Public supply depots, such as those of hospitals and postal services, move pairs of Euro pallets between goods-in, store and dispatch all day. Staff for these runs are hard to find. The depots want a driverless low-lift pallet truck that fetches, carries and sets down two pallets at a time among people on foot. A framework tender covers about 300 trucks a year. Bids are compared on measured results, and the depots' own fitters do the service with ordinary tools. It is a middle-priced product: cost counts after safety and uptime.

The halls are dry, 5 to 40 °C, with level concrete floors. The truck must notice people, and also obstacles that overhang the floor. It must warn people before it comes into view. One person must be able to drive it by hand when automatic running fails.

It must fit what the depots already have:
- Euro pallets (EN 13698-1), entered from the short side: two openings 227.5 mm wide and 100 mm high, beside a 145 mm middle block.
- Chargers, 24 V and 210 A, that touch the truck's left side, seen looking along the forks. Five sprung electrodes stand 260, 307, 349, 391 and 438 mm above the floor. The outer two carry power, the others signals.
- Navigation reflectors, 2.2 to 2.5 m above the floor.

| Target | Value |
|---|---|
| Load, two equal pallets end to end | 2,500 kg |
| Raised pallets clear the floor | at least 90 mm, within 4 s |
| Speed, laden | at least 2.0 m/s |
| Stop from top speed, laden | at most 3.5 m |
| Length × width × height | at most 3,800 × 1,050 × 2,650 mm |
| Mass with battery | at most 1,000 kg |
| Duty | 8 h shift at 24 V, charging in breaks |
| Charge from 30% to full | at most 1.5 h |
| Standards | ISO 3691-4, EN 1175 |

The designer's answer:

**Where the load goes**

1. **Rollers under the load.** Two pallets need 2,400 mm forks, with the load's centre 1,200 mm from the heel. A counterbalanced truck of 1,000 kg would need its own centre 3 m behind the front axle (2,500 × 1.2 / 1,000). So rollers in the forks carry the load. They stand 1,700 mm from the heel and the drive wheel 750 mm on its other side. The rollers take 1,950/2,450, or 80%.

2. **Only heel and forks rise.** If the battery body rose too, the charging plates would move 120 mm, while the electrodes are only 42 to 47 mm apart. Battery, plates and laser therefore stay on the drive frame.

3. **A short drive end.** A 400 mm rider's platform would make the truck 3,830 mm long. A tiller for a walking driver keeps it at 3,430 mm.

**Lifting both ends alike**

4. **One cylinder, two parallelograms.** Levers of 162 mm and links 540 mm above them keep the heel upright. Each lever also pushes a rod through its fork, which swings the wheel arm down.

5. **The rods push.** A pulling rod needs its pin below the arm's shaft. With the shaft 31 mm above the floor and a 36 mm crank, that pin would lie 5 mm under the floor. Each fork's rollers carry about 11 kN with the truck's share, so the rod takes 11 × 160/36 = 49 kN. A 50 × 40 mm bar, 1,603 mm between pins, buckles at about 215 kN. Its 20 mm pin is sheared in four planes, at 39 MPa.

6. **Forks.** They are 8 mm channels, 180 mm wide and 85 mm high when lowered, so 15 mm remains under the pallet's deck. Doublers 15 mm thick run past both ends of the roller window.

**Grip for one driven wheel**

7. **One steered, driven wheel.** Two fixed wheels driven at different speeds can't turn a truck whose load rollers are also fixed, 2.45 m away. A central wheel with a castor on each side can.

8. **Wheel load that follows the payload.** Springs and weight press the wheel down with 5 kN. At a grip of 0.5 and 3,400 kg that brakes at 0.74 m/s², and with 0.3 s of reaction the truck would need 4.0 m from 2.2 m/s. Capping the laden speed at 2.0 m/s would help, but 3.3 m would still leave only 0.2 m for a poorer grip. Springs for 7.8 kN would unload the castors when one pallet stands on the outer half. Two 14 mm plungers fed with lift oil therefore add up to 2.8 kN (90 bar), only above 1,250 kg. The stop from 2.2 m/s is then about 2.8 m.

| Axis | Needed | Available |
|---|---|---|
| Traction | 2% × 3,400 kg × 9.81 × 0.125 m = 83 N m | 160 N m rated, 600 peak; gearbox 650 |
| Steering at rest | 0.8 × 7.8 kN × 20 mm = 125 N m | 1.27 N m × 200 × 0.85 = 216 N m |
| Lift, worst at the top | 27 kN / 0.95 = 28 kN before friction | 39 kN at 200 bar on a 50 mm piston |
| Load roller | about 570 kg | 800 kg |

9. **Bearings and guides.** Braking puts 3.9 kN × 342 mm = 1.3 kN m on the slewing bearing; its maker must confirm this. Two 30 mm posts in 250 mm sleeves guide the drive unit over 20 mm of droop and 12 mm of bump.

**Seeing and being seen**

10. **Scanners on both front corners.** Their 270° fields meet ahead and run back along both sides. They stand out past the 790 mm body, and with their guards make the truck 944 mm wide.

11. **A gantry over the battery.** It carries the navigation laser at about 2.36 m, amid the reflectors. An arm ahead of the pole holds a tilted scanner for overhanging obstacles and a blue spotlight.

12. **Stops that don't trust the drives.** Any stop opens two line contactors in series, lets the spring brake close and shuts the lowering valve.

**Energy and leads**

13. **Lithium-ion, 24 V, 300 Ah, 140 kg.** Lead-acid at about 30 Wh/kg would weigh 240 kg and bring the truck to its mass limit. At 210 A, 70% of the charge takes one hour.

14. **Few moving leads.** The traction motor's case doesn't steer, so its cables never twist. One clipped loop bridges the lift. One hose feeds the cylinder and two feed the plungers.

**Making, at 300 a year**

- Frames, forks, gantry: S355 and S235 plate, laser-cut, bent, welded and powder-coated. Linkage bores are reamed after welding, so the heel wall stays flat and open to the reamer.
- Levers, links, wheel arms: sand-cast ductile iron, drafted from the middle, then bored.
- Fork noses: cast steel, because they are welded on.
- Pins: 42CrMo4, turned, hardened and ground.
- Steering gears: turned, hobbed and induction-hardened.
- Hood: 4 mm vacuum-formed ABS with rounded edges. Its small brackets are printed in PA12.
- Tiller: milled and investment-cast aluminium on a turned steel column; moulded PC-ABS head.
- Charging plates: brass in a milled acetal pad.
- Bought: motors, gearbox, brake, slewing bearing, wheels, cylinder, power pack, battery, scanners and controllers.

**Assembly and service**

1. Weld and coat the frames; fit bulkhead electrics, power pack and castors.
2. Bring in the drive unit from the front; add posts, springs and caps. 
3. Pin linkage and cylinder into the forks, then join both frames. Set the plunger barrels with the truck on a level floor.
4. Fit the charging plates and hoist in the battery; then add gantry, console, pole and arm.
5. Fit bumper, scanners, covers and tiller; calibrate and test.

For service the front cover leaves by two screws. A thread in each linkage pin takes a puller.

**Check against the brief**

- Load 2,500 kg: to be tested. Rollers, rods and cylinder have margin by the sums above. Forks, heel and levers have no sum yet; their stresses must be worked out before release.
- Clearance 90 mm in 4 s: to be tested under load. Unloaded it is 105 mm at the heel and about 2 mm less at the tips, which leaves 13 mm for sag. At 45 mm/s the 128 mm stroke takes 2.9 s.
- Speed 2.0 m/s: to be tested; 2.2 m/s by calculation (3,400 rpm / 20 on a 250 mm wheel), but just 2.0 m/s laden under the cap in the next line.
- Stop in 3.5 m: to be tested; 2.8 m from 2.2 m/s by calculation. If the control supply fails, the plungers vent, and from 2.2 m/s the truck would take about 4.0 m. The traction controller must therefore cap the laden speed at 2.0 m/s (not in the model yet): 2.0² / (2 × 0.74) + 0.3 × 2.0 = 3.3 m. The 3.3 m hangs on the assumed grip of 0.5, so it must be measured with the control supply cut.
- Size: met, 3,430 × 944 × 2,387 mm at rest. The levers swing the forks 47 mm outward as they rise; with the tiller pulled down as well, the length is about 3,490 mm.
- Mass 1,000 kg: 900 kg estimated, to be weighed.
- 8 h shift: to be tested. One charge gives 7.2 kWh, or 0.9 kW on average.
- Charge in 1.5 h: one hour by calculation, to be tested.
- Pallets, chargers, reflectors: met by position. The forks have 17.5 mm beside the middle block.
- Overhanging obstacles: missed at speed. The tilted scanner's plane meets the floor 2.06 m × tan 22° = 0.8 m ahead, short of the 2.8 m stop, so its tilt or type must change.
- Warning people: the blue spot lands 2.22 m / tan 15° = 8.3 m ahead; fork-first only the buzzer warns before the truck is seen, so a second spotlight is needed.
- Driving by hand: to be tested. The control supply runs through the vehicle computer, so a way round a dead one must be found.
- 5 to 40 °C: not shown; the heat under the hood is still to be calculated.
- ISO 3691-4: missed for fork-first travel among people, as no safety scanner looks that way; otherwise to be tested.
- EN 1175: to be tested.
- Price: not costed.

Weak spots, still open:
- The lowered forks clear the floor by only 10 mm at the wheel arms, so the depots must name the highest sill on their routes.
- Changing the battery means taking off the console and the gantry. Whether their fitters can do that has to be asked too.

**Blind beyond the fork tips**

Fork-first travel is watched only by photocells, so it must keep to marked zones. In automatic running the traction controller must hold it to 0.3 m/s, a limit that the model also lacks, from which the laden truck stops in 0.3² / (2 × 0.74) + 0.3 × 0.3 = 0.15 m. That doesn't protect people: a safety scanner must watch the path beyond the tips, also with pallets on, and where it fits has to be worked out, as the forks leave only 15 mm of height in a pallet.

The model below doesn't have this scanner, and that holds up the truck's release.

design.py (build123d, millimetres) builds the pieces and their assembly, and ends with product, the parts list, where each made piece names the folder of its shop programs. Its other words: bodies: what moves as one, the first standing still; joins: how the copies of a body hold; joints: a tree, each at 0 in the pose drawn; stops: copies that meet at the end of a range; loops: pins that close a linkage; couples: gears, screws, belts and cables; followers: pushed along until they touch; rolls: how it runs on the floor; springs: their two ends; cables: drawn only; order: each copy with the way it comes from, and how far; show: about six seconds of the product at work; along: threaded on before the wire is fixed; carries: the load of its use; yearly: how many are made in a year; spec: the ratings, loads, sizes and flows of such a product; drives: what moves each axis; tools: tool points with their payload; unit: two parts of one bought reducer or screw. Part 1 of 7:

FILE: design.py
"""Driverless low-lift pallet truck, 2,500 kg. X runs across, Y along the forks from their heel, Z up from the floor."""
import functools
import math
from math import acos, asin, atan2, cos, degrees, dist, pi, radians, sin, sqrt, tan

from build123d import *


SIDES = (-1, 1)
PLATE = 8
CLEAR = {3: 3.4, 4: 4.5, 5: 5.5, 6: 6.6, 8: 9, 10: 11, 12: 13.5}  # clearance holes, ISO 273 medium
SINK_D = {5: 11.2, 8: 17.92, 10: 22.4}  # ISO 10642
PANEL_HOLE = 22.3  # IEC 60947-5-1
BEARING_SEAT, ROLLER_SEAT = 46.99, 46.98  # 47 K7 for the standing outer ring of a 6005, 47 N7 for the turning one of a 6204
SENSOR_D, SENSOR_L = 18, 53  # M18 x 1 barrel, IEC 60947-5-2
SOCKET_D, SOCKET_PITCH, PLUG_L = 12, 28, 32  # M12 x 1 connectors, IEC 61076-2-101
SLIM_D = 8  # M8 x 1 connectors, IEC 61076-2-104
LEAD_IN = 0.8
EDGE_BREAK = 0.4  # on the cut edges that a hand meets; it is made but not drawn

# Drive frame
HALF = 395
INNER = HALF - PLATE
SKIRT_Z = 37
SILL_Z = 128
KNEE_R = 40  # where sill and post meet, behind the charger
POST_Y = -93
SEAM_Y = -361
SILL_BAR = (15, 360, 60)
STRAP_AT = (0, 82)
BAY_REAR, BAY_FRONT = -240, -558
WALL_Y = BAY_FRONT - PLATE
LEDGE_Z = 793
LEDGE_Y = -238
PILLAR_Y = -735
PILLAR_EDGE = [(PILLAR_Y, 218), (-719, 476, 900), (-705, 680, 900), (-684, 848, 45), (-568, 850, 25), (BAY_FRONT, 770)]
VENT_Y, VENT_Z, VENT_L, VENT_W, VENT_PITCH, VENTS = -645, 396, 82, 6, 12.5, 8
FLANK_SCREWS = [(-665, 787), (-692, 527), (-705, 245)]
LEG_BOLTS = [(-165, 679), (-165, 841)]
STAY_SCREW, STAY_BOLT = (-590, 815), (-226, 923)
FRONT_Y = -950
CORNER_X, CORNER_R, CORNER_SLANT = 277, 75, 16
HORN_Z, HORN_LEAN = 352, 8
GATE_X = 222
BEAM_SCREWS = [(s * 235, z) for s in SIDES for z in (110, 136)]
BEAM_Z = (92, 150)
STEP_HALF, STEP_Z = 147, 200
APRON_Y, APRON_Z = -908, 220
SHELF_Z, SHELF_T = 165, 15
BRACKET_Z, BRACKET_T, BRACKET_X = 520, 20, (150, 252)
TOE_T = 12
TOE_SCREWS = [(372, -600), (257, -927)]
NUT_BLOCK = (30, 30, 20)

# Corner scanners
SCANNER_AT = (408, -960)
GUARD_T, GUARD_Z = 5, (112, 198)
GUARD_RIBS = (GUARD_Z[0] + GUARD_T / 2, GUARD_Z[1] - GUARD_T / 2)
GUARD_LINE = [(HALF + GUARD_T / 2, -645), (HALF + GUARD_T / 2, -740), (465, -913), (465, -976), (422, -1019), (374, -1019), (314, FRONT_Y - GUARD_T / 2), (255, FRONT_Y - GUARD_T / 2)]
GUARD_SIDE_SCREWS = [(-660, 144), (-692, 144)]
GUARD_FRONT_SCREWS = [(268, 135), (268, 168)]
SCANNER_SCREW = 20

# Forks and lift linkage
FORK_X, FORK_W, FORK_L = 180, 180, 2400  # enters a Euro pallet, EN 13698-1
FORK_TOP, FORK_UNDER, FORK_BEND = 85, 20, 12
NOSE_L = 300
STIFFENER_L = 1440
WINDOW_Y, WINDOW_W = (1490, 1810), 122
HEEL_Z, HEEL_DEPTH, HEEL_SEAM = (45, 830), 81, (86, 88)
GUARD_GAP = 4  # between lift cover and heel over the whole lift: no fingertip goes in, ISO 13857
LIFT_COVER_T, LIFT_COVER_EDGE, LEDGE_SCREWS, LIFT_COVER_PLAY = 4, (-33, 838), [(s * 250, 18) for s in SIDES], 2  # the lift cover's lower edge over the heel; its slots set the gap
HORN_X, CAP_Y, HEEL_APRON_T, HEEL_APRON_END, HEEL_APRON_SCREWS = INNER - 6, -28, 3, -4, [(x, -17) for x in (-345, -115, 115, 345)]  # the heel apron ends 4 degrees beyond the lift
SKIRT_T, SKIRT_JOGGLE, SKIRT_END = 3, (-66, -85), -150  # the heel's sides run on behind the post plates
SKIRT_H, SKIRT_SCREWS, FOOT_SCREWS = HEEL_Z[1] - PLATE - HEEL_SEAM[1], [(360, z) for z in (-330, 0, 330)], [(350, 0), (370, 0)]
SKIRT_MID, FOOT_MID = HEEL_SEAM[1] + SKIRT_H / 2, (HEEL_Z[0] + HEEL_SEAM[0]) / 2
HEEL_SCREWS = [(s * x, mid + z) for s in SIDES for mid, screws in ((SKIRT_MID, SKIRT_SCREWS), (FOOT_MID, FOOT_SCREWS)) for x, z in screws]
LIFT = 120
PIN_D, ROD_PIN_D, PIN_PLAY = 25, 20, 0.04  # f7 in H7
CROSS_PIN, PULLER = 5, (8, 16)  # ISO 8752 pin; thread and its depth
LEVER_L, CRANK, LEVER_ANGLE, LEVER_W = 162, 36, 45, 46
LEVER_AT = (-155, 200)
HEEL_PIN = (LEVER_AT[0] + LEVER_L * cos(radians(LEVER_ANGLE)), LEVER_AT[1] - LEVER_L * sin(radians(LEVER_ANGLE)))
CRANK_PIN = (HEEL_PIN[0] - CRANK * sin(radians(LEVER_ANGLE)), HEEL_PIN[1] - CRANK * cos(radians(LEVER_ANGLE)))
LINK_RISE = 540  # upper links above the levers
UPPER_AT = (LEVER_AT[0], LEVER_AT[1] + LINK_RISE)
RIB_T, EYE_R, HEEL_EYE = 15, 25, 30
HEEL_BLEND, HEEL_CROSS_LEAN = 70, 15  # the lower eye's radius into its rib; the degrees that its cross pin leans away from the wall
FRAME_GAP, HEEL_GAP, RAM_GAP = 50, 78, 32  # between the ribs of a pair
LIFT_SENSORS = [(60, 24), (51, -78)]  # from the upper link's pin; the link covers one in the top 3 of the lift and the other in the lowest 5
HEEL_SPACER = (25.2, 32, 14)
ROLLER_D, ROLLER_W, ROLLER_PITCH, BOGIE_ROCK = 85, 75, 112, 10
ARM_AT, ARM_L, ARM_HALF = (1540, 31), 160, 65
ARM_ANGLE = degrees(asin((ROLLER_D / 2 - ARM_AT[1]) / ARM_L))
BOGIE_Y = ARM_AT[0] + ARM_L * cos(radians(ARM_ANGLE))
ARM_PIN = (ARM_AT[0] - CRANK * sin(radians(ARM_ANGLE)), ARM_AT[1] + CRANK * cos(radians(ARM_ANGLE)))
ROD_W, ROD_H, ROD_Z, ROD_SET_BACK, CHEEK_T = 50, 40, 54, 65, 12
CHEEK_X, CHEEK_SLOT, SLOT_END, LUG_HALF = (ROD_W + CHEEK_T) / 2, CHEEK_T + 4, 28, 59
DOUBLER_Y, DOUBLER_TOP = (1380, 2060), FORK_TOP - PLATE - FORK_BEND
BLOCK_X = FORK_W / 2 - PLATE - RIB_T / 2
KNOCK_OUTS = [(s * BLOCK_X, ARM_AT[0]) for s in SIDES]
CONDUIT, CONDUIT_X, CONDUIT_Y = (10, 7, 1.5), FORK_X + 72, (1400, 2090)
CONDUIT_Z = DOUBLER_TOP + CONDUIT[2] + 2.5
BOGIE_T, BOGIE_GAP, AXLE_SEAT, AXLE_D = 10, 78, (20, 4), 19.98  # 20 g6 in H7
AXLE_L = BOGIE_GAP + 2 * AXLE_SEAT[1]
BOGIE_PIN_X, KNOCK_OUT_D = ARM_HALF - 6.5, 6  # the bogie shaft's cross pin; the punch's way to the arm shaft's
RAM_TOP = (HEEL_PIN[0], HEEL_PIN[1] + LINK_RISE)
RAM_L = dist(LEVER_AT, RAM_TOP)
RAM_LEAN = degrees(atan2(RAM_TOP[0] - LEVER_AT[0], RAM_TOP[1] - LEVER_AT[1]))
TIP_SENSOR_Z, PALLET_SENSOR = 52, (55, 70)  # it looks at a Euro pallet's middle block
TIP_LEADS, THIN_LEAD_D = [(s * 244.5, 62) for s in SIDES], 17  # an M12 plug passes the bare hole, then the slit grommet goes round its lead

DRIVE_Y = -750
WHEEL_D, WHEEL_W, WHEEL_PCD = 250, 80, 85
LAYSHAFT_X = 70
CASE_TOP = 308
MODULE, RING_TEETH, PINION_TEETH, GEAR_W, BACKLASH = 3, 90, 18, 20, 0.15
STEER_ANGLE = 48
STEER_AT = tuple(MODULE * (RING_TEETH + PINION_TEETH) / 2 * f(radians(STEER_ANGLE)) for f in (cos, sin))
STEER_PCD, STEER_SPIGOT = 92, 64
STEER_RATIO, PLANET_CARRIER, STEER_SUN = 40, (49, 20, 84), (12, 66)  # the planetary head; its carrier's diameter and ends; the sun's diameter and lower end
STEER_MAGNETS, STEER_TAIL, AIR_GAP = (38, 116, 166), 200, 0.5  # the rotor's diameter and ends; its shaft ends in the encoder
SLEW_BORE, SLEW_OD, SLEW_H, SLEW_TRACK, SLEW_PCD, SLEW_PILOT, SLEW_PLAY = 115, 240, 28, 178, (139, 217), 3, 0.1
CARRIER_Z, CARRIER_T = CASE_TOP + GEAR_W + SLEW_H + 1 - SLEW_PILOT, 20
DECK_Z = CARRIER_Z + CARRIER_T
MOTOR_D, MOTOR_H, MOTOR_PCD, MOTOR_SPIGOT = 160, 246, 180, 100
INPUT_SOCKET, END_PLAY = (312, 345), 2  # floor and mouth of the gearbox's input; the motor shaft's end and shoulder stay clear of them
INPUT_BEARING_D, INPUT_BEARING_W, INPUT_BEARING_Z = 62, 14, 297  # the gearbox's own bearing locates its input both ways
BRAKE_H, BRAKE_PCD = 55, 132
MOTOR_POSTS = [(-MOTOR_D / 2 - 14, y, 182) for y in (28, 0, -28)]
CAM_START, CAM_ARC, CAM_R, CAM_DEPTH, CAM_ROOT = 218, 96, 120, 6, 1  # a step in the ring gear's top, where the pinion never comes; its edge passes the reference sensor at straight ahead
TOOTH_SENSOR, REFERENCE_SENSOR = ((r * cos(radians(a)), r * sin(radians(a))) for r, a in ((MODULE * RING_TEETH / 2, 120), (132, CAM_START)))
RING_DOWEL, RING_DOWEL_AT = (6, 16), (-SLEW_PCD[0] / 2, 0)  # it clocks the step to the wheel
GUIDE_X, GUIDE_D, SLEEVE_D, SLEEVE_L, SLEEVE_BORE, BUSH_SEAT = 200, 30, 50, 250, 32, (34, 26)
DROOP, BUMP, STOP_TUBE = 20, 12, (42.4, 4)
POST_Z, CAP_Z, CAP_T, CAP_SCREWS = SHELF_Z + SHELF_T, BRACKET_Z + BRACKET_T, 15, [(0, s * 58) for s in SIDES]
POST_SPIGOT, POST_PLAY, POST_ENDS = 24, 0.02, (SHELF_T - 1, 60)
SLEEVE_Z = POST_Z + DROOP + 2
STOP_Z = SLEEVE_Z + SLEEVE_L + 2 + BUMP
SPRING_OD, SPRING_WIRE, SPRING_FREE, SPRING_COILS = 76, 10, 212, 8
# Springs and weight press the wheel down with 5 kN. Two plungers add to that by the boost valve: nothing up to 1,250 kg or without a pallet at the heel, then up to 2.8 kN (90 bar) at 2,500 kg.
# The castors so keep 3.3 kN under the rated load, and 0.8 kN with one pallet on the outer half. A bump pushes the plungers' oil back to the ram.
# Whatever the pressure, their collars stop them 2 below the level floor's place, so they can't jack the truck up.
BOOST_X, BOOST_D, BOOST_L, BOOST_TOP = 133, 14, 110, 40
BOOST_STROKE, BOOST_REACH, BOOST_COLLAR, BOOST_GLAND, BOOST_NECK = 20, 2, (18, 6), -50, (-10, 26)  # gland and neck count from the cap's underside
TOOLING_HOLES = [(s * 135, -50) for s in SIDES]
CASTOR_AT, CASTOR_D, CASTOR_TRAIL, CASTOR_HOLES = (275, -725), 125, 40, (80, 105)

# Battery, charging plates, hydraulics and electrics
BATTERY = (750, 170, 582)
BATTERY_Y = BAY_REAR - BATTERY[1] / 2
STOP_T, STOP_SCREWS, BATTERY_PLAY = 15, [(x, BAY_REAR - BATTERY[1] - 28) for x in (-250, 0, 250)], 4  # the slots of stop and clamps give this much either way
BATTERY_TOP = SILL_Z + BATTERY[2]
BATTERY_LEADS = [(x, -365) for x in (-255, -215, -180)]  # minus, plus and control
BATTERY_SOCKETS = [(x, -BATTERY[1] / 2, 221) for x in (-340, -280, -245)]  # pilot contacts, the charge contactor's coil and CAN
CLAMP_X, CLAMP_RISE, CLAMP_T, CLAMP_BEND, CLAMP_SCREWS = 110, 46, 8, 12, 60
CLAMP_HOLES = [(s * CLAMP_X + k * CLAMP_SCREWS / 2, BATTERY_TOP + CLAMP_RISE) for s in SIDES for k in SIDES]
PLUG_AT = (-352, 768)
PLUG_SCREWS = [(PLUG_AT[0] + 42, PLUG_AT[1] + s * 11) for s in SIDES]
CHARGER_X, CHARGER_Y, CHARGER_Z, CHARGER_T = -435, -275, (130, 501), 4
CHARGER_SCREWS = [(-362, z) for z in (210, 300, 470)]
PAD_AT, PAD = (-414, 349), (172, 296, 28)
LONG_PLATE, SHORT_PLATE, CONTACT_T, CONTACT_PROUD, RIB_H = (150, 42), (75, 32), 8, 2, 4
CONTACT_BED = PAD[2] + CONTACT_PROUD - CONTACT_T
LONG_ROWS, SHORT_ROWS, RIB_ROWS = (-89, 89), (-42, 0, 42), (-63, -21, 21, 63)
LONG_STUDS, SHORT_STUDS = 100, 40
CONTACT_SLEEVE, SLEEVE_PROUD, PAD_SLEEVE = (12, 2.5), 0.1, 8
STUD_D, STUD_SEAT, STUD_PROUD, LUG_T = 22, 3, 8, 4
PAD_SCREWS, RAMP_W, RAMP_SCREWS = (116, 256), 38, 220
PACK_AT, PACK_SCREWS = (315, 455), 76
PACK_FACE, VALVE_CAVITY = -125, [(22, 16), (16, 30)]
PUMP_POSTS = [(s * 20, -66, 236) for s in SIDES]  # plus and minus
LOWERING_AT, BOOST_VALVE_AT, WEIGHING_AT, TEE_AT = (Vector(x, PACK_FACE, z) for x, z in ((-34, 0), (3, 0), (38, -16), (38, 16)))  # on the pack's block
PANEL_AT, PANEL, PANEL_SCREWS, PANEL_WINDOW = (-110, 695), (516, 290, 8), (480, 266), 40
SWITCH_ROW, FEED_ROW, MINUS_ROW = 780, 714, 588  # heights of the terminals that the busbars join
TERMINAL_D, TERMINAL_H, TERMINAL_THREAD, BUS_W, BUS_T = 16, 8, (8, 18), 25, 5  # tapped terminals; the copper bars bear 330 A
LUGS = {50: (22, LUG_T, 14, 38), 35: (18, 3.5, 12.5, 34), 6: (14, 1.5, 5.5, 24)}  # DIN 46235 by mm2: the palm's width and thickness, the barrel and its reach
INVERTER, INVERTER_AT, PHASE_X, PHASE_ROWS = (230, 170, 60), (-120, 650), -200, (634, 660, 686)
STEER_DRIVER, STEER_DRIVER_AT, DRIVER_ROWS, DRIVER_POLES = (140, 90, 45), (70, 645), 24, 60  # terminals lie so far above its middle and sockets below
CONTACTOR, CONTACTOR_POLES, BARRIER = (78, 60, 60), 36, (40, 3, 28)
CONTACTORS_AT = [(x, SWITCH_ROW) for x in (-202, -322, 86, -124)]  # first line, charge, pump, second line; they stand upright
FOOT_T = 5  # the electrical units' flanges
FUSE, FUSE_POLES = (112, 36, 60), 60  # one holder for all three fuses, and the minus block's size
FUSE_AT, PUMP_FUSE_AT, STEER_FUSE_AT, MINUS_BLOCK_AT = (-262, SWITCH_ROW - FUSE_POLES / 2), (-4, SWITCH_ROW), (58, FEED_ROW), (-309, MINUS_ROW)  # the main fuse stands upright
POWER_HOLES = [(FUSE_AT[0], 637), (-279, 505), (-340, 697), (-307, PAD_AT[1] + LONG_ROWS[0])]  # plus and minus of battery, then of charger
BMS_HOLE = (-276, 425)
SIGNAL_HOLES, GROMMET_D = [(199, 758), (242, 758), (285, 758)], 34
JUNCTION, JUNCTION_AT = (172, 64, 30), (255, 822)
SAFETY_MODULE, SAFETY_MODULE_AT = (172, 92, 40), (200, 648)  # it stands upright
FORK_BOX, FORK_BOX_AT = (144, 36, 25), (310, 480)  # upright behind the heel wall
P_CLIP_D = 6  # diameter of the cable, pipe or hose that it holds
P_CLIP_W = 12  # width of the steel band
P_CLIP_T = 0.8  # thickness of the band
P_CLIP_LINER = 1.5  # thickness of the rubber under the band
P_CLIP_BEND = 1.5  # inner radius of the upper leg's bend
P_CLIP_HOLE = 5.3  # screw hole
P_CLIP_HX = 11.5  # from the bundle's axis to the screw
P_CLIP_END = 17.5  # from the bundle's axis to the legs' end
P_CLIP_RUN = 4.0  # straight rubber on the lower leg
P_CLIP_ARC = 275  # how far the rubber goes round the loop
P_CLIP_WIDE = 14.4  # width over the rubber
CLIP_AXIS, CLIP_LEGS = P_CLIP_D / 2 + P_CLIP_LINER + P_CLIP_T, 2 * P_CLIP_T + 0.2
FRAME_CLIP, HEEL_CLIP = (SIGNAL_HOLES[2][0] + P_CLIP_HX, 620), (FORK_BOX_AT[0] - P_CLIP_HX, 330)  # the forks' lead hangs in a loop between these
SCANNER_LEAD = (30, 146)  # on the bumper's flank
HOSE_HOLE = (PACK_AT[0], -490)
FAN, FAN_T, FAN_HOLES, FAN_X, FAN_SHEET = 80, 25, 71.5, -350, 4
LID_AT, LID_SLOPE, LID_L, LID_HALF, LID_SCREWS = (BAY_FRONT, 831), 8, 258, 377, [(-200, 849), (200, 849)]

# Hood
HOOD_TOP, HOOD_FOOT, HOOD_WALL = 875, 170, 4
HOOD_NOSE_Y, HOOD_NOSE_Z, HOOD_BOW_R, HOOD_PLAN_R, HOOD_BROW_R, HOOD_EDGE_R = -941, 240, 2900, 740, 90, 45
FLANK_LEAN = 4.5
FLANK_PLAN = [(-20, -540), (INNER, -540), (INNER, -746, 60), (257, -1000), (-20, -1000)]
SEAM_X, SEAM_GAP, COWL_BACK = 277, 2, -600
COWL_SEAM, TRIM_TILT = [(379, -680, 852, 80), (352, -742, 846, 60), (SEAM_X - SEAM_GAP, -812, 832, 40)], 50
VENT_NOTCH = [(-663, VENT_Z + 84), *((VENT_Y - VENT_L / 2 - 4, VENT_Z - s * 54, 15) for s in SIDES), (-674, VENT_Z - 84)]  # behind the pillar the flank leaves the slots free
FLANK_SIDE = [(-638, 845), *VENT_NOTCH, (-680, 222), (-738, 222, 10), (-795, 253, 200), (-895, 327, 60), (-960, 352), (-960, 790), (-835, 797), (-803, 835, 40), (-770, 843, 60), (-725, 845, 100), (-685, 850, 80)]
BEAD, BEAD_R = [(352, -728, 208), (336, -828, 294), (250, -888, 366)], 26
COWL_EDGE = [(SEAM_X - SEAM_GAP, 706), (92, 678, 80), (0, 622, 75)]
COVER_FOOT = 223
COWL_SCREW, COWL_TOP_SCREWS = (223, 714), [(-230, -630), (230, -630)]
HOOK_X = 150
COWL_NOTCH = 26
EAR_SEAT, INSERT = 4.5, (6, 8)  # heat-set insert M5
CREASE, CREASE_FADE = [(228, 795), (190, 770, 90), (88, 757, 60), (42, 676, 50)], (785, 2.5)  # corners; the height where it fades out and its degrees of lean
ROUNDEL_D, ROUNDEL_Z, ROUNDEL_FADE, HOLLOW_SLOPE = 92, 733, (781, 4), 66
FLANK_SLEEVE, COWL_SLEEVE = 12, 8  # steel sleeves take the screws' force
POD_W, POD_Y, POD_TOP, TRAY = 240, (-660, -876, -898), 918, (156, 54, 846)
TRAY_Y = -834
TOP_Z = HOOD_TOP - HOOD_WALL
ISOLATOR_AT, PUCK_AT, BUZZER_AT = (-150, -635), (-308, -634), (-343, -581)

# Tiller
TILLER_Y, TILT_Z = -750, 1045
PEDESTAL, PEDESTAL_SCREWS, PEDESTAL_SEAM = (120, 80, 101), 92, 85
PEDESTAL_HOLE = (35, -PEDESTAL[1] / 2, 72)
PEDESTAL_TOP = TOP_Z + PEDESTAL[2]
TILLER_TURN, TILLER_TILT, TURN_STOP_R, TURN_STOP_D = 90, 76, 31, 8
SPIGOT_D, SPIGOT_L, DOG_D, DOG_SINK, COLUMN_SPACER = 24, 18, 7, 18, (30, 2.4)
DRAG_AT = [(-TURN_STOP_R * cos(radians(20)), s * TURN_STOP_R * sin(radians(20))) for s in SIDES]  # two sprung pads drag on the column with 1.5 N m
DRAG_POCKET, DRAG_PAD, DRAG_SPRING, DRAG_COILS, DRAG_FREE, DRAG_FITTED = (10.5, 26), (10.4, 10), (10, 1.6), 7, 25, 18
SPINE_D, SPINE_L = 26, 84
TILT_POCKET, TILT_HUB, TILT_SCREWS = (54, 12), 20, 40
COLUMN_BORE, LEAD_SLOT, LEAD_SLOT_Z = 16, 12, 24  # they pass the M8 plugs of the tiller's three leads
KNUCKLE_D, KNUCKLE_W, KNUCKLE_FLAT, SPRING_ROOM = 90, 90, 42, 22
TILLER_W, TILT_PIN, TILT_BOSS, TILT_SINK = 134, 12, 82, 20
TILT_JOURNAL, TILT_HEAD, TILT_NECK = 11.97, (12.04, 21), (12.01, 31)  # f7 in the bushes, tight in the arm, snug in the sensor
ARM_ROWS = [(0, TILLER_W, 104, 0), (40, 126, 98, 0), (85, 108, 76, 6)]  # height, width, depth, set back
HEAD_Y, HEAD_Z, HEAD = -738, 1130, (110, 62, 178)
HEAD_SCREWS, CROWN_SCREWS, GRIP_SCREWS = ([(s * x, y) for s in SIDES] for x, y in ((25, 22), (20, 150), (135, 148)))
SHELL_WALL, WELL_FLOOR, HEAD_SLEEVE = 3, 2, 7
SHELL_BLENDS, ROOT_BLEND = (1.5, 4), 0.8  # where two walls meet, in the corner and on its back; at the roots of ribs and bosses
HEAD_GATE_X, HEAD_GATE = 23, (8, 1.8)  # the front shell's gate is on its top rim, free under the belly button between switch and pin
SHUT_OFF = 5  # degrees at which the core's ends meet the cavity
BELLY_TRAVEL, BELLY_GUIDES, BELLY_PIN, BELLY_SEAT, BELLY_BORE, BELLY_RIB = 5, 72, (6, 60), 14, (5.97, 15), 141
GRIP_D, GRIP_Z, WEB_H, WEB_SCREWS = 30, (20, 150), 11, [(s * 92, 56) for s in SIDES]
THROTTLE_W, THROTTLE_AXLE, THROTTLE_ROCK = 26, 7, 30

# Gantry, pole and sensor arm
LEG_T = 15
LEG = [(-122, 576), (-226, 576), (-226, 902, 100), (-180, 1000, 100), (-180, 1437, 85), (-302, 1437), (-302, 1567, 15), (-195, 1567, 80), (-86, 1470, 80), (-86, 965, 100), (-122, 890, 100)]
LIFTING_EYE = (-193, 1521)
RAIL_AT, RAIL = (-168, 1185), (10, 60)
BRIDGE_Y, BRIDGE_Z, BRIDGE_WEB_Y = (-215, -298), (1445, 1546), -262
BRIDGE_TOP_T, GUSSET_T, GUSSET_X, GUSSET_TURN, SOFFIT_SLOPE = 10, 6, 118, 24, 24
BRIDGE_FLANGE_Z = 1468
SOFFIT_HOLE = (30, -52)
POLE_Y, POLE_D, POLE_WALL, POLE_TOP, POLE_PCD = -400, 88.9, 3.2, 2246, 144
FLANGE_Z = BRIDGE_Z[1] + BRIDGE_TOP_T
POLE_Z = FLANGE_Z + 10
LASER_Z, LASER_PCD, LEVEL_PCD = 2277, 80, 136
BOOM_Z, BOOM_END, BOOM = 2092, -846, 40
SADDLE_T, U_BOLT_Z, U_BOLT_D = 4, (1975, 2105), 6
SADDLE_Y = POLE_Y - POLE_D / 2 - SADDLE_T
U_BOLT_R = (POLE_D + U_BOLT_D) / 2
HOOD_BRACKET_TOP, BRACKET_SHEET = 2138, 3
TOP_SCANNER_AT, TOP_SCANNER_TILT, TOP_SCANNER_W, TOP_SCANNER_SCREWS = (-868, 2012), 22, 102, [(25, 20), (25, 70)]
SPOT_LEAD_Y, SPOT_FOOT_Y, SPOT_AT, SPOT_TILT = -870, -905, (-942, 2182), 15

# Console
CONSOLE_HALF, CONSOLE_Y, CONSOLE_Z, CONSOLE_T = 379, (-304, -492), 1215, 2
CONSOLE_CROWN = [(CONSOLE_HALF, 143), (316, 143), (294, 163), (100, 176)]
CONSOLE_FACET, CONSOLE_SWEEP = 215, 10
BUTTON_Z, STOP_Y, SIDE_LAMP_Y, FRONT_LAMP_X, KEY_X = 1277, -412, -335, 315, 140
DISPLAY, DISPLAY_Z, DISPLAY_STUDS = (200, 92), 1285, (186, 78)
CONSOLE_LID_SCREW = (-350, 1338)
FACE_SCREW = (243, 1282)
ANTENNA_AT = (-346, -440)
BAR_T = 10
BAR_TIES = [(-371, 1169), (-307, 1112), (-247, 1046), (-248, 962)]
BAR = [(-203, LEDGE_Z + PLATE), (-270, LEDGE_Z + PLATE), (-270, 1032, 60), (-405, 1170, 40), (-405, CONSOLE_Z - PLATE), (-344, CONSOLE_Z - PLATE), (-203, 1060, 80)]
STAY = [(-198, 950, 26), (-275, 950, 100), (-525, 902, 50), (-610, 828, 12), (-610, 795, 10), (-572, 795, 10), (-520, 857, 60), (-198, 900, 22)]
BAR_FOOT_SCREWS, BAR_PAD_SCREWS = [(345, -220), (345, -256)], [(270, -375), (320, -375)]
COMPUTER, COMPUTER_AT = (200, 110, 60), (-148, -375)
SAFETY, SAFETY_AT = (130, 100, 90), (175, -372)
BOARD, BOARD_HOLES, BOARD_AT, STANDOFF_H = (120, 80, 1.6), (110, 70), (20, -380), 10
BOARD_PLUGS = [(-50, 0), (-25, -32), (25, -32), (-25, 32), (25, 32)]  # supply and bus, then the four lamps
HARNESS_HOLES, MAST_HOLE, LEAD_HOLE_D, MAST_HOLE_D = [(s * 350, -372) for s in SIDES], (0, -345), 24, 28  # their grommets pass an M12 plug

X, Y, Z = Vector(1, 0, 0), Vector(0, 1, 0), Vector(0, 0, 1)
STANDING = (Align.CENTER, Align.CENTER, Align.MIN)
HEEL_CROSS_WAY = Z.rotate(Axis.X, HEEL_CROSS_LEAN)


# ---------------------------------------------------------------- features
def outline(*corners):
    """A face through corners (u, v), or (u, v, radius) where they are rounded."""
    if sum(a[0] * b[1] - a[1] * b[0] for a, b in zip(corners, corners[1:] + corners[:1])) < 0:
        corners = corners[::-1]
    points, ends, arcs = [Vector(c[:2]) for c in corners], [], []
    for before, p, after, corner in zip(points[-1:] + points, points, points[1:] + points[:1], corners):
        a, b, radius = (before - p).normalized(), (after - p).normalized(), sum(corner[2:])
        half = radians(a.get_angle(b)) / 2
        ends.append((p + a * radius / tan(half), p + b * radius / tan(half)))
        if radius:
            arcs.append(Edge.make_three_point_arc(ends[-1][0], p + (a + b).normalized() * (radius / sin(half) - radius), ends[-1][1]))
    lines = [Edge.make_line(a[1], b[0]) for a, b in zip(ends, ends[1:] + ends[:1])]
    return Face(Wire.combine(lines + arcs)[0])


def both_sides(*corners):
    """The corners of a right half, then those of the left half back to the start."""
    return [*corners, *((-c[0], *c[1:]) for c in corners[::-1] if c[0])]


def beside(line, gap):
    """The polyline that runs so far to the left of another."""
    ways = [(Vector(b) - Vector(a)).normalized() for a, b in zip(line, line[1:])]
    mitres = [Z.cross(a + b) / (1 + a.dot(b)) for a, b in zip(ways[:1] + ways, ways + ways[-1:])]
    return [(p[0] + gap * m.X, p[1] + gap * m.Y) for p, m in zip(line, mitres)]


def folded(thick, radius, *line):
    """The section of a sheet bent along its middle line, with that inside radius."""
    lefts = [(Vector(b) - Vector(a)).cross(Vector(c) - Vector(b)).Z > 0 for a, b, c in zip(line, line[1:], line[2:])]
    corners = []
    for side in SIDES:
        first, *bends, last = beside(line, side * thick / 2)
        corners += [first, *((*p, radius + thick * (left != (side > 0))) for p, left in zip(bends, lefts)), last][::side]
    return outline(*corners)


def on(x, y, z, way=Z):
    """A place whose Z axis points that way."""
    return Plane((x, y, z), z_dir=way).location


def circle_of(d, count, start=0, at=(0, 0)):
    return [(at[0] + d / 2 * cos(a), at[1] + d / 2 * sin(a)) for a in (radians(start + 360 * k / count) for k in range(count))]


def corners_of(size, at=(0, 0)):
    return [(at[0] + i * size[0] / 2, at[1] + j * size[1] / 2) for i in SIDES for j in SIDES]


def pair(pitch, at=(0, 0)):
    return [(at[0] + s * pitch / 2, at[1]) for s in SIDES]


def feet(size, at=(0, 0)):
    """The two screws of a flanged electrical unit."""
    return pair(size[0] - 12, at)


def upright_feet(size, at):
    return [(at[0], at[1] + y) for y, _ in feet(size)]


def ports(size, count, *rows, middle=0):
    """The sockets of an electrical unit, so many in each row."""
    return [(middle + (k - (count - 1) / 2) * SOCKET_PITCH, y, size[2]) for y in rows for k in range(count)]


def holes(d, *places):
    """Round holes in the open sketch."""
    with Locations(*places):
        Circle(d / 2, mode=Mode.SUBTRACT)


def boss(d, length, start, way=Z, mode=Mode.ADD):
    with Locations(on(*start, way)):
        Cylinder(d / 2, length, align=STANDING, mode=mode)


def bore(d, depth, start, way=Z):
    boss(d, depth, start, way, Mode.SUBTRACT)


def block(xs, ys, zs, mode=Mode.ADD):
    with Locations((sum(xs) / 2, sum(ys) / 2, sum(zs) / 2)):
        Box(*(abs(b - a) for a, b in (xs, ys, zs)), mode=mode)


def terminal(foot, way=Z):
    """A tapped post for busbar or lug."""
    boss(TERMINAL_D, TERMINAL_H, foot, way)
    bore(*TERMINAL_THREAD, Vector(foot) + way * TERMINAL_H, -way)


def lead_in(d, where=lambda edge: True):
    """Chamfers the mouths of the open part's bores of that size."""
    chamfer([e for e in edges().filter_by(GeomType.CIRCLE) if abs(2 * e.radius - d) < 0.01 and where(e)], LEAD_IN)


def blend(radius, where=lambda edge: True):
    """Rounds the seams that the last feature made in a half shell, which lies on its parting."""
    fillet([e for e in edges(Select.NEW) if e.center().Z > 0.1 and where(e)], radius)


def half_section(*corners):
    """A lathe profile of (radius, z), to be revolved about Z."""
    return Plane.XZ * outline(*corners)


def hood_front(z, inset=0):
    return HOOD_NOSE_Y + HOOD_BOW_R - sqrt((HOOD_BOW_R - inset) ** 2 - (z - HOOD_NOSE_Z) ** 2)


def on_hood(x, z):
    """The place on the hood's front, its Z axis pointing outward."""
    axis_y = HOOD_NOSE_Y + HOOD_PLAN_R
    reach = axis_y - hood_front(z)
    turn, rise = asin(x / reach), asin((z - HOOD_NOSE_Z) / HOOD_BOW_R)
    return Plane((x, axis_y - reach * cos(turn), z), x_dir=(cos(turn), sin(turn), 0), z_dir=(sin(turn) * cos(rise), -cos(turn) * cos(rise), sin(rise))).location


def gear_outline(teeth):
    """Involute teeth of 20 degrees, the first on +X."""
    pitch, pressure = MODULE * teeth / 2, radians(20)
    base, root, tip = pitch * cos(pressure), pitch - 1.25 * MODULE, pitch + MODULE
    radii = [max(base, root) + (tip - max(base, root)) * k / 4 for k in range(5)]
    spread = [(pi * MODULE / 2 - BACKLASH) / (2 * pitch) + tan(pressure) - pressure - tan(acos(base / r)) + acos(base / r) for r in radii]
    edges = []
    for k in range(teeth):
        def spot(r, a):
            return Vector(r * cos(2 * pi * k / teeth + a), r * sin(2 * pi * k / teeth + a))
        edges += [Edge.make_spline([spot(r, s * a) for r, a in zip(radii, spread)]) for s in SIDES]
        edges += [Edge.make_line(spot(root, s * spread[0]), spot(base, s * spread[0])) for s in SIDES if base > root]
        edges += [Edge.make_three_point_arc(spot(tip, -spread[-1]), spot(tip, 0), spot(tip, spread[-1])),
                  Edge.make_three_point_arc(spot(root, spread[0]), spot(root, pi / teeth), spot(root, 2 * pi / teeth - spread[0]))]
    return Face(Wire.combine(edges)[0])


# ---------------------------------------------------------------- drive frame
def make_post_plate():
    with BuildPart() as part:
        with BuildSketch(Plane.YZ):
            add(outline((POST_Y, SKIRT_Z, 25), (SEAM_Y + 3, SKIRT_Z), (SEAM_Y + 3, SILL_Z), (BAY_REAR, SILL_Z, KNEE_R), (BAY_REAR, LEDGE_Z), (-205, LEDGE_Z, 4),
                        (-205, 866, 10), (-128, 866, 10), (-128, 838, 4), (POST_Y, 838, 4)))
            holes(CLEAR[12], *LEG_BOLTS)
            holes(PIN_D + 5, LEVER_AT, UPPER_AT)  # the ribs are reamed in line, and the pins driven in, through these
        extrude(amount=PLATE / 2, both=True)
    return part.part


def make_pillar_plate():
    with BuildPart() as part:
        with BuildSketch(Plane.YZ):
            add(outline((SEAM_Y - 3, SILL_Z), (SEAM_Y - 3, SKIRT_Z), (PILLAR_Y, SKIRT_Z), *PILLAR_EDGE, (BAY_FRONT, SILL_Z)))
            with Locations((VENT_Y, VENT_Z)), GridLocations(0, VENT_PITCH, 1, VENTS):
                SlotOverall(VENT_L, VENT_W, mode=Mode.SUBTRACT)
            holes(CLEAR[8], *FLANK_SCREWS)
            holes(8, *GUARD_SIDE_SCREWS, STAY_SCREW)
        extrude(amount=PLATE / 2, both=True)
    return part.part


def make_rear_bulkhead():
    with BuildPart() as part:
        with BuildSketch(Plane.XZ):
            add(outline(*both_sides((INNER, 100), (INNER, LEDGE_Z - PLATE))))
            holes(8, *CLAMP_HOLES)
            holes(5, FRAME_CLIP)
            holes(GROMMET_D, SIGNAL_HOLES[2])
        extrude(amount=-PLATE)
    return part.part


def make_front_bulkhead():
    with BuildPart() as part:
        with BuildSketch(Plane.XZ):
            add(outline(*both_sides((INNER, 60), (INNER, 770), (368, 790), (368, TOP_Z - PLATE))))
            holes(8, *CHARGER_SCREWS, *corners_of(PANEL_SCREWS, PANEL_AT))
            holes(6, STRAP_AT, *LID_SCREWS, *PLUG_SCREWS, *((FAN_X + 30, VENT_Z + s * 25) for s in SIDES))
            holes(CLEAR[10], *pair(PACK_SCREWS, PACK_AT))
            holes(5, *BOX_FEET)
            holes(GROMMET_D, PACK_AT, BMS_HOLE, *POWER_HOLES, *SIGNAL_HOLES)
        extrude(amount=PLATE)
    return part.part


def make_battery_floor():
    with BuildPart() as part:
        with BuildSketch():
            add(outline(*both_sides((INNER, BAY_FRONT), (INNER, BAY_REAR))))
            holes(GROMMET_D, HOSE_HOLE)
            holes(10, *STOP_SCREWS)
        extrude(amount=-PLATE)
    return part.part


def make_sill_bar():
    """Welded behind the seam between the side plates; with the floor it carries the frame's bending."""
    with BuildPart() as part:
        Box(*SILL_BAR, align=STANDING)
    return part.part


def make_battery_stop():
    """Pushed up to the battery and then screwed down; its two ears take the battery's ends."""
    face, end = BAY_REAR - BATTERY[1], BATTERY[0] / 2 + 1.5
    with BuildPart() as part:
        with BuildSketch():
            add(outline(*both_sides((HALF - 1, face - 50, 5), (HALF - 1, face + 40, 3), (end + 4, face + 40), (end, face + 30), (end, face, 2))))
            with Locations(*STOP_SCREWS):
                SlotCenterToCenter(2 * BATTERY_PLAY, CLEAR[10], rotation=90, mode=Mode.SUBTRACT)
        extrude(amount=STOP_T)
    return part.part


def make_ledge():
    with BuildPart() as part:
        with BuildSketch():
            Rectangle(2 * INNER, 80)
            holes(8, *((s * x, y - LEDGE_Y) for s in SIDES for x, y in BAR_FOOT_SCREWS))
            holes(6, *LEDGE_SCREWS)
        extrude(amount=-PLATE)
    return part.part


def make_lift_cover():
    """It reaches over the heel's apron. Its foot passes between the console bars' feet, and its front part between the gantry's nuts."""
    edge, top, half = LIFT_COVER_EDGE[0] - LEDGE_Y, LIFT_COVER_EDGE[1] + LIFT_COVER_T / 2 - LEDGE_Z, HORN_X - GUARD_GAP
    with BuildPart() as part:
        with BuildSketch(Plane.YZ):
            add(folded(LIFT_COVER_T, LIFT_COVER_T, (6, LIFT_COVER_T / 2), (42, LIFT_COVER_T / 2), (42, top), (edge, top)))
        extrude(amount=half, both=True)
        for s in SIDES:
            block((s * 320, s * half), (0, edge), (0, 14), Mode.SUBTRACT)
            block((s * (half - 4), s * half), (0, SKIRT_END - LEDGE_Y), (0, top + LIFT_COVER_T), Mode.SUBTRACT)
        with BuildSketch(), Locations(*LEDGE_SCREWS):
            SlotCenterToCenter(2 * LIFT_COVER_PLAY, CLEAR[6], rotation=90)
        extrude(amount=LIFT_COVER_T, mode=Mode.SUBTRACT)
    return part.part


def pivot_rib(head, *sensors):
    """Stiffens the rear bulkhead and carries two pins; the origin is the lower one. The head's corners and the sensors count from the upper one."""
    back = BAY_REAR + PLATE - LEVER_AT[0]
    with BuildPart() as part:
        with BuildSketch(Plane.YZ):
            add(outline((back, -90), (back + 40, -EYE_R, 15), (EYE_R + 5, -EYE_R, 20), (EYE_R + 5, EYE_R, 20), (back + 45, EYE_R, 20), (back + 35, LINK_RISE + head[0][1], 20),
                        *((y, LINK_RISE + z, r) for y, z, r in head), (back, LINK_RISE + EYE_R)))
            holes(PIN_D, (0, 0), (0, LINK_RISE))
            for y, z in sensors:
                holes(SENSOR_D, (y, LINK_RISE + z))
        extrude(amount=RIB_T / 2, both=True)
        for z in () if sensors else (0, LINK_RISE):
            bore(CROSS_PIN, 2 * EYE_R, (0, 0, z - EYE_R))
    return part.part


def make_frame_rib():
    return pivot_rib([(EYE_R + 5, -EYE_R, 20), (EYE_R + 5, EYE_R, 20)])


def make_sensor_rib():
    return pivot_rib([(69, -96, 16), (78, 42, 12), (42, 42, 10), (EYE_R, EYE_R, 10)], *LIFT_SENSORS)


def make_castor_shelf():
    slant = radians(CORNER_SLANT)
    knee = FRONT_Y + CORNER_R + ((INNER - CORNER_X) * cos(slant) - CORNER_R + PLATE) / sin(slant)
    with BuildPart() as part:
        with BuildSketch():
            add(outline((160, WALL_Y), (INNER, WALL_Y), (INNER, knee), (INNER - 125 * tan(slant), knee - 125), (160, knee - 125, 30)))
            holes(10, *corners_of(CASTOR_HOLES, CASTOR_AT))
            holes(POST_SPIGOT, (GUIDE_X, DRIVE_Y))
        extrude(amount=SHELF_T / 2, both=True)
    return part.part


def make_spring_bracket():
    """The slack spring drops in through its hole; the origin is on the guide post."""
    (inner, outer), wall = (x - GUIDE_X for x in BRACKET_X), WALL_Y - DRIVE_Y
    with BuildPart() as part:
        with BuildSketch():
            add(outline((inner, wall), (inner, -78, 36), (outer, -78, 36), (outer, wall)))
            holes(SPRING_OD + 3, (0, 0))
            holes(12, *CAP_SCREWS)
        extrude(amount=BRACKET_T / 2, both=True)
    return part.part


def make_bracket_web():
    """Ties the spring bracket to the castor shelf."""
    with BuildPart() as part:
        Box(PLATE, 130, BRACKET_Z - POST_Z, align=(Align.CENTER, Align.MAX, Align.MIN))
    return part.part


def make_top_plate():
    with BuildPart() as part:
        with BuildSketch():
            add(outline(*both_sides((368, BAY_FRONT), (368, COWL_BACK + 1), (270, COWL_BACK + 1, 10), (270, -675, 20), (75, -700, 20), (75, TILLER_Y - 45, 20))))
            holes(CLEAR[8], *pair(PEDESTAL_SCREWS, (0, TILLER_Y)))
            holes(40, (0, TILLER_Y))
            holes(4, *circle_of(58, 2, 90, (0, TILLER_Y)))
            holes(6, *COWL_TOP_SCREWS)
            holes(PANEL_HOLE, ISOLATOR_AT, BUZZER_AT)
        extrude(amount=-PLATE)
    return part.part


BUMPER_CENTRE, BUMPER_OUT = Vector(CORNER_X, FRONT_Y + CORNER_R), X.rotate(Axis.Z, -CORNER_SLANT)
BUMPER_FLANK = Plane(BUMPER_CENTRE + BUMPER_OUT * CORNER_R, x_dir=Z.cross(BUMPER_OUT), z_dir=BUMPER_OUT)


def bumper_corner(side):
    """Rolled from one plate; its upper edge climbs round the corner to the horn."""
    centre, out, flank = BUMPER_CENTRE, BUMPER_OUT, BUMPER_FLANK
    run = (PILLAR_Y - (centre + out * (CORNER_R - PLATE)).Y) / flank.x_dir.Y
    heights = (320, 334, 345, 351, HORN_Z)
    with BuildPart() as part:
        with BuildSketch(Plane(centre, x_dir=-Y, z_dir=-X)):
            add(outline((CORNER_R - PLATE, SKIRT_Z), (CORNER_R, SKIRT_Z), (CORNER_R, HORN_Z + 5), (CORNER_R - PLATE, HORN_Z + 5)))
        revolve(axis=Axis(centre, Z), revolution_arc=90 - CORNER_SLANT)
        for k, z in enumerate(heights):
            way = out.rotate(Axis.Z, -(90 - CORNER_SLANT) * k / 4)
            with BuildSketch(Plane(centre, x_dir=way, z_dir=way.cross(Z))):
                add(outline((CORNER_R - 20, z), (CORNER_R + 10, z), (CORNER_R + 10, HORN_Z + 20), (CORNER_R - 20, HORN_Z + 20)))
        loft(mode=Mode.SUBTRACT)
        with BuildSketch(flank):
            add(outline((0, SKIRT_Z), (run, SKIRT_Z), (run, 216), (run - 55, 246, 200), (0, heights[0])))
            holes(LEAD_HOLE_D, SCANNER_LEAD)
        extrude(amount=-PLATE)
        with BuildSketch(Plane.XZ.offset(-FRONT_Y)):
            add(outline((CORNER_X, SKIRT_Z), (GATE_X, SKIRT_Z), (GATE_X, BEAM_Z[1]), (243, BEAM_Z[1]), (243 + 202 * tan(radians(HORN_LEAN)), HORN_Z, 5), (CORNER_X, HORN_Z)))
            holes(8, *BEAM_SCREWS[2:], *GUARD_FRONT_SCREWS)
        extrude(amount=-PLATE)
        if side < 0:
            mirror(about=Plane.YZ, mode=Mode.REPLACE)
    return part.part


def make_left_bumper_corner():
    return bumper_corner(-1)


def make_right_bumper_corner():
    return bumper_corner(1)


def make_horn_cheek():
    with BuildPart() as part:
        with BuildSketch(Plane.YZ):
            add(outline((0, 0), (38, 0), (46, 200, 4), (0, 200)))
        extrude(amount=2.5, both=True)
    return part.part


def make_nut_block():
    with BuildPart() as part:
        Box(*NUT_BLOCK, align=STANDING)
        Hole(5)
    return part.part


def toe_plate(side):
    """The low guard under a corner scanner."""
    with BuildPart() as part:
        with BuildSketch():
            add(outline((352, -565), (402, -565, 5), (472, -925, 100), (472, -1030, 65), (147, -965, 12), (147, -905), (300, -905, 40), (383, -770, 60), (383, -660, 30), (352, -625, 10)))
        extrude(amount=-TOE_T)
        with Locations(*(on(x, y, -TOE_T, -Z) for x, y in TOE_SCREWS)):
            CounterSinkHole(CLEAR[10] / 2, SINK_D[10] / 2, counter_sink_angle=90)
        if side < 0:
            mirror(about=Plane.YZ, mode=Mode.REPLACE)
    return part.part


def make_left_toe_plate():
    return toe_plate(-1)


def make_right_toe_plate():
    return toe_plate(1)


def make_bumper_beam():
    with BuildPart() as part:
        with BuildSketch(Plane.XZ):
            add(outline(*both_sides((251, BEAM_Z[0], 4), (251, BEAM_Z[1], 4))))
            holes(CLEAR[8], *BEAM_SCREWS)
        extrude(amount=PLATE)
    return part.part


def make_front_skirt():
    with BuildPart() as part:
        with BuildSketch(Plane.XZ):
            add(outline(*both_sides((GATE_X - 2, SKIRT_Z + 1, 3), (GATE_X - 2, 115, 3))))
        extrude(amount=-PLATE)
    return part.part


def make_step():
    with BuildPart() as part:
        with BuildSketch(Plane.YZ):
            add(folded(4, 4, (-PLATE - 2, 99), (-PLATE - 2, STEP_Z - 2), (APRON_Y - 2 - FRONT_Y, STEP_Z - 2)))
        extrude(amount=STEP_HALF, both=True)
    return part.part


def make_apron():
    with BuildPart() as part:
        with BuildSketch(Plane.YZ):
            add(folded(4, 4, (0, BEAM_Z[1] - 2), (APRON_Y - FRONT_Y, BEAM_Z[1] - 2), (APRON_Y - FRONT_Y, APRON_Z)))
        extrude(amount=GATE_X - 2, both=True)
    return part.part

def scanner_guard(side):
    window = (Vector(GUARD_LINE[3]) + Vector(GUARD_LINE[4])) / 2
    with BuildPart() as part:
        with BuildSketch(Plane.XY.offset(GUARD_Z[0])):
            add(folded(GUARD_T, 8, *GUARD_LINE))
        extrude(amount=GUARD_Z[1] - GUARD_Z[0])
        with BuildSketch(Plane((window.X, window.Y, 150), x_dir=X + Y, z_dir=X - Y)):
            RectangleRounded(34, 32, 5)
        extrude(amount=GUARD_T, both=True, mode=Mode.SUBTRACT)
        for y, z in GUARD_SIDE_SCREWS:
            bore(CLEAR[8], GUARD_T, (HALF, y, z), X)
        for x, z in GUARD_FRONT_SCREWS:
            bore(CLEAR[8], GUARD_T, (x, FRONT_Y, z), -Y)
        if side < 0:
            mirror(about=Plane.YZ, mode=Mode.REPLACE)
    return part.part


def make_left_scanner_guard():
    return scanner_guard(-1)


def make_right_scanner_guard():
    return scanner_guard(1)


def make_guard_roof():
    wall = beside(GUARD_LINE, -GUARD_T / 2)
    start, end = (tuple(a + (b - a) * 0.15 for a, b in zip(wall[i], wall[k])) for i, k in ((1, 2), (6, 5)))
    with BuildPart() as part:
        with BuildSketch():
            add(outline(start, *((*p, 9) for p in wall[2:6]), end, (318, -942), (346, -915, 40), (388, -766)))
            holes(CLEAR[5], *circle_of(2 * SCANNER_SCREW, 2, 45, SCANNER_AT))
        extrude(amount=GUARD_T / 2, both=True)
    return part.part


def guard_rib(start, knee, end):
    """Fills the hollow bend of a scanner guard's wall, between three of its corners."""
    a, b, c = (Vector(beside(GUARD_LINE, GUARD_T / 2)[k]) for k in (start, knee, end))
    wall = [tuple(p)[:2] for p in (a, b, c + (b - c).normalized() * 12)]
    first, _, last = beside(wall, 3 if start < end else -3)
    with BuildPart() as part:
        with BuildSketch():
            add(outline(wall[0], (*wall[1], 9), wall[2], last, first))
        extrude(amount=GUARD_T / 2, both=True)
    return part.part


def make_guard_side_rib():
    return guard_rib(0, 1, 2)


def make_guard_front_rib():
    return guard_rib(7, 6, 5)


# ---------------------------------------------------------------- fork frame and lift linkage
def make_heel_wall():
    """A flat plate, so that both lines of pivots lie open to the reamer once the ribs are welded on."""
    with BuildPart() as part:
        block((-HALF, HALF), (-PLATE, 0), HEEL_Z)
        for x, _ in pair(2 * FORK_X):  # it reaches down behind each fork, so that the whole section is welded on
            block((x - FORK_W / 2, x + FORK_W / 2), (-PLATE, 0), (FORK_UNDER, HEEL_Z[0]))
        with BuildSketch(Plane.XZ):  # ways for the push rods and the tip sensors' leads
            with Locations(*pair(2 * FORK_X, (0, HEEL_Z[0]))):
                RectangleRounded(HEEL_GAP, 2 * (FORK_TOP - PLATE + 2 - HEEL_Z[0]), 3)
            for d, places in ((THIN_LEAD_D, TIP_LEADS), (SENSOR_D, [PALLET_SENSOR]), (5, [*upright_feet(FORK_BOX, FORK_BOX_AT), HEEL_CLIP])):
                with Locations(*places):
                    Circle(d / 2)
        extrude(amount=PLATE, mode=Mode.SUBTRACT)
        with Locations(*(on(x, 0, z, Y) for x, z in HEEL_SCREWS)):
            CounterSinkHole(CLEAR[5] / 2, SINK_D[5] / 2, counter_sink_angle=90)
    return part.part


def heel_side(height, screws, *notches):
    """Screwed behind the heel wall. It steps in behind the post plate, and shuts the gap to it over the whole lift."""
    side, tab = HALF - SKIRT_T / 2, -PLATE - SKIRT_T / 2
    tail = INNER - 3 - SKIRT_T / 2
    with BuildPart() as part:
        with BuildSketch():
            add(folded(SKIRT_T, SKIRT_T, (340, tab), (side, tab), (side, SKIRT_JOGGLE[0]), (tail, SKIRT_JOGGLE[1]), (tail, SKIRT_END)))
        extrude(amount=height / 2, both=True)
        for x, z in screws:
            bore(6.4, SKIRT_T, (x, -PLATE, z), -Y)
        for z in notches:  # ways for the frame's pins
            with BuildSketch(Plane.YZ.offset(tail)), Locations((SKIRT_END, z)):
                RectangleRounded(18, 64, 5)
            extrude(amount=SKIRT_T, both=True, mode=Mode.SUBTRACT)
    return part.part


def make_heel_skirt():
    return heel_side(SKIRT_H, SKIRT_SCREWS, -LINK_RISE / 2, LINK_RISE / 2)


def make_heel_foot():
    return heel_side(HEEL_SEAM[0] - HEEL_Z[0], FOOT_SCREWS)


def make_heel_cap():
    """A strip under the apron's flange, with a horn over each skirt."""
    with BuildPart() as part:
        with BuildSketch():
            add(outline(*both_sides((HORN_X, CAP_Y), (HORN_X, -HEEL_DEPTH), (INNER - 1, -HEEL_DEPTH), (HALF, SKIRT_JOGGLE[0], 5), (HALF, -PLATE))))
            holes(5, *HEEL_APRON_SCREWS)
        extrude(amount=-PLATE)
    return part.part


def make_heel_apron():
    """Its three facets follow the arc that the lift cover's edge sweeps past the rising heel, so no slot opens between them."""
    centre = Vector(LIFT_COVER_EDGE) + Vector(HEEL_PIN) - Vector(LEVER_AT)
    radius, top = LEVER_L - GUARD_GAP - HEEL_APRON_T / 2 + 1, HEEL_Z[1] + HEEL_APRON_T / 2
    start = degrees(asin((top - centre.Y) / radius))
    facets = [tuple(centre - X.rotate(Axis.Z, (start - HEEL_APRON_END) * k / 3 - start) * radius)[:2] for k in range(4)]
    with BuildPart() as part:
        with BuildSketch(Plane.YZ):
            add(folded(HEEL_APRON_T, HEEL_APRON_T, (-PLATE, top), *facets))
        extrude(amount=HORN_X - 1, both=True)
        for x, y in HEEL_APRON_SCREWS:
            bore(CLEAR[5], HEEL_APRON_T, (x, y, HEEL_Z[1]))
    return part.part


def make_apron_cheek():
    """Hangs under the cap's horn, and shuts the apron's end."""
    with BuildPart() as part:
        with BuildSketch(Plane.YZ):
            add(outline((-PLATE - SKIRT_T - 9, 0), (3 - HEEL_DEPTH, 0), (3 - HEEL_DEPTH, -110, 3), (-58, -110, 3), (-PLATE - SKIRT_T - 9, -10, 3)))
        extrude(amount=HEEL_APRON_T / 2, both=True)
    return part.part


def make_heel_rib():
    """Stiffens the heel wall and carries two pins; the origin is the lower one."""
    back, foot = -PLATE - HEEL_PIN[0], FORK_UNDER - HEEL_PIN[1]
    with BuildPart() as part:
        with BuildSketch(Plane.YZ):
            add(outline((back, foot), (-15, foot, 20), (-HEEL_EYE - 5, -HEEL_EYE, 20), (-HEEL_EYE - 5, HEEL_EYE, 20), (10, 2 * HEEL_EYE, HEEL_BLEND), (10, LINK_RISE - EYE_R, 5),
                        (-EYE_R, LINK_RISE - EYE_R, 20), (-EYE_R, LINK_RISE + EYE_R, 20), (back, LINK_RISE + EYE_R)))
            holes(PIN_D, (0, 0), (0, LINK_RISE))
        extrude(amount=RIB_T / 2, both=True)
        bore(CROSS_PIN, 140, HEEL_CROSS_WAY * -70, HEEL_CROSS_WAY)
        bore(CROSS_PIN, 2 * EYE_R, (0, 0, LINK_RISE - EYE_R))
    return part.part


def make_heel_post():
    """Stands behind each wall of a fork and carries its moment up to the upper link; the heel pin goes in through its hole."""
    with BuildPart() as part:
        with BuildSketch(Plane.YZ):
            add(outline((-PLATE, FORK_UNDER), (-55, FORK_UNDER, 20), (-HEEL_DEPTH, 50, 20), (-HEEL_DEPTH, 150, 20), (-28, 590, 8), (-PLATE, 590)))
            holes(PIN_D + 3, HEEL_PIN)
            holes(RIB_T, (-48, 270))  # for the ties of the sensors' leads
        extrude(amount=RIB_T / 2, both=True)
    return part.part
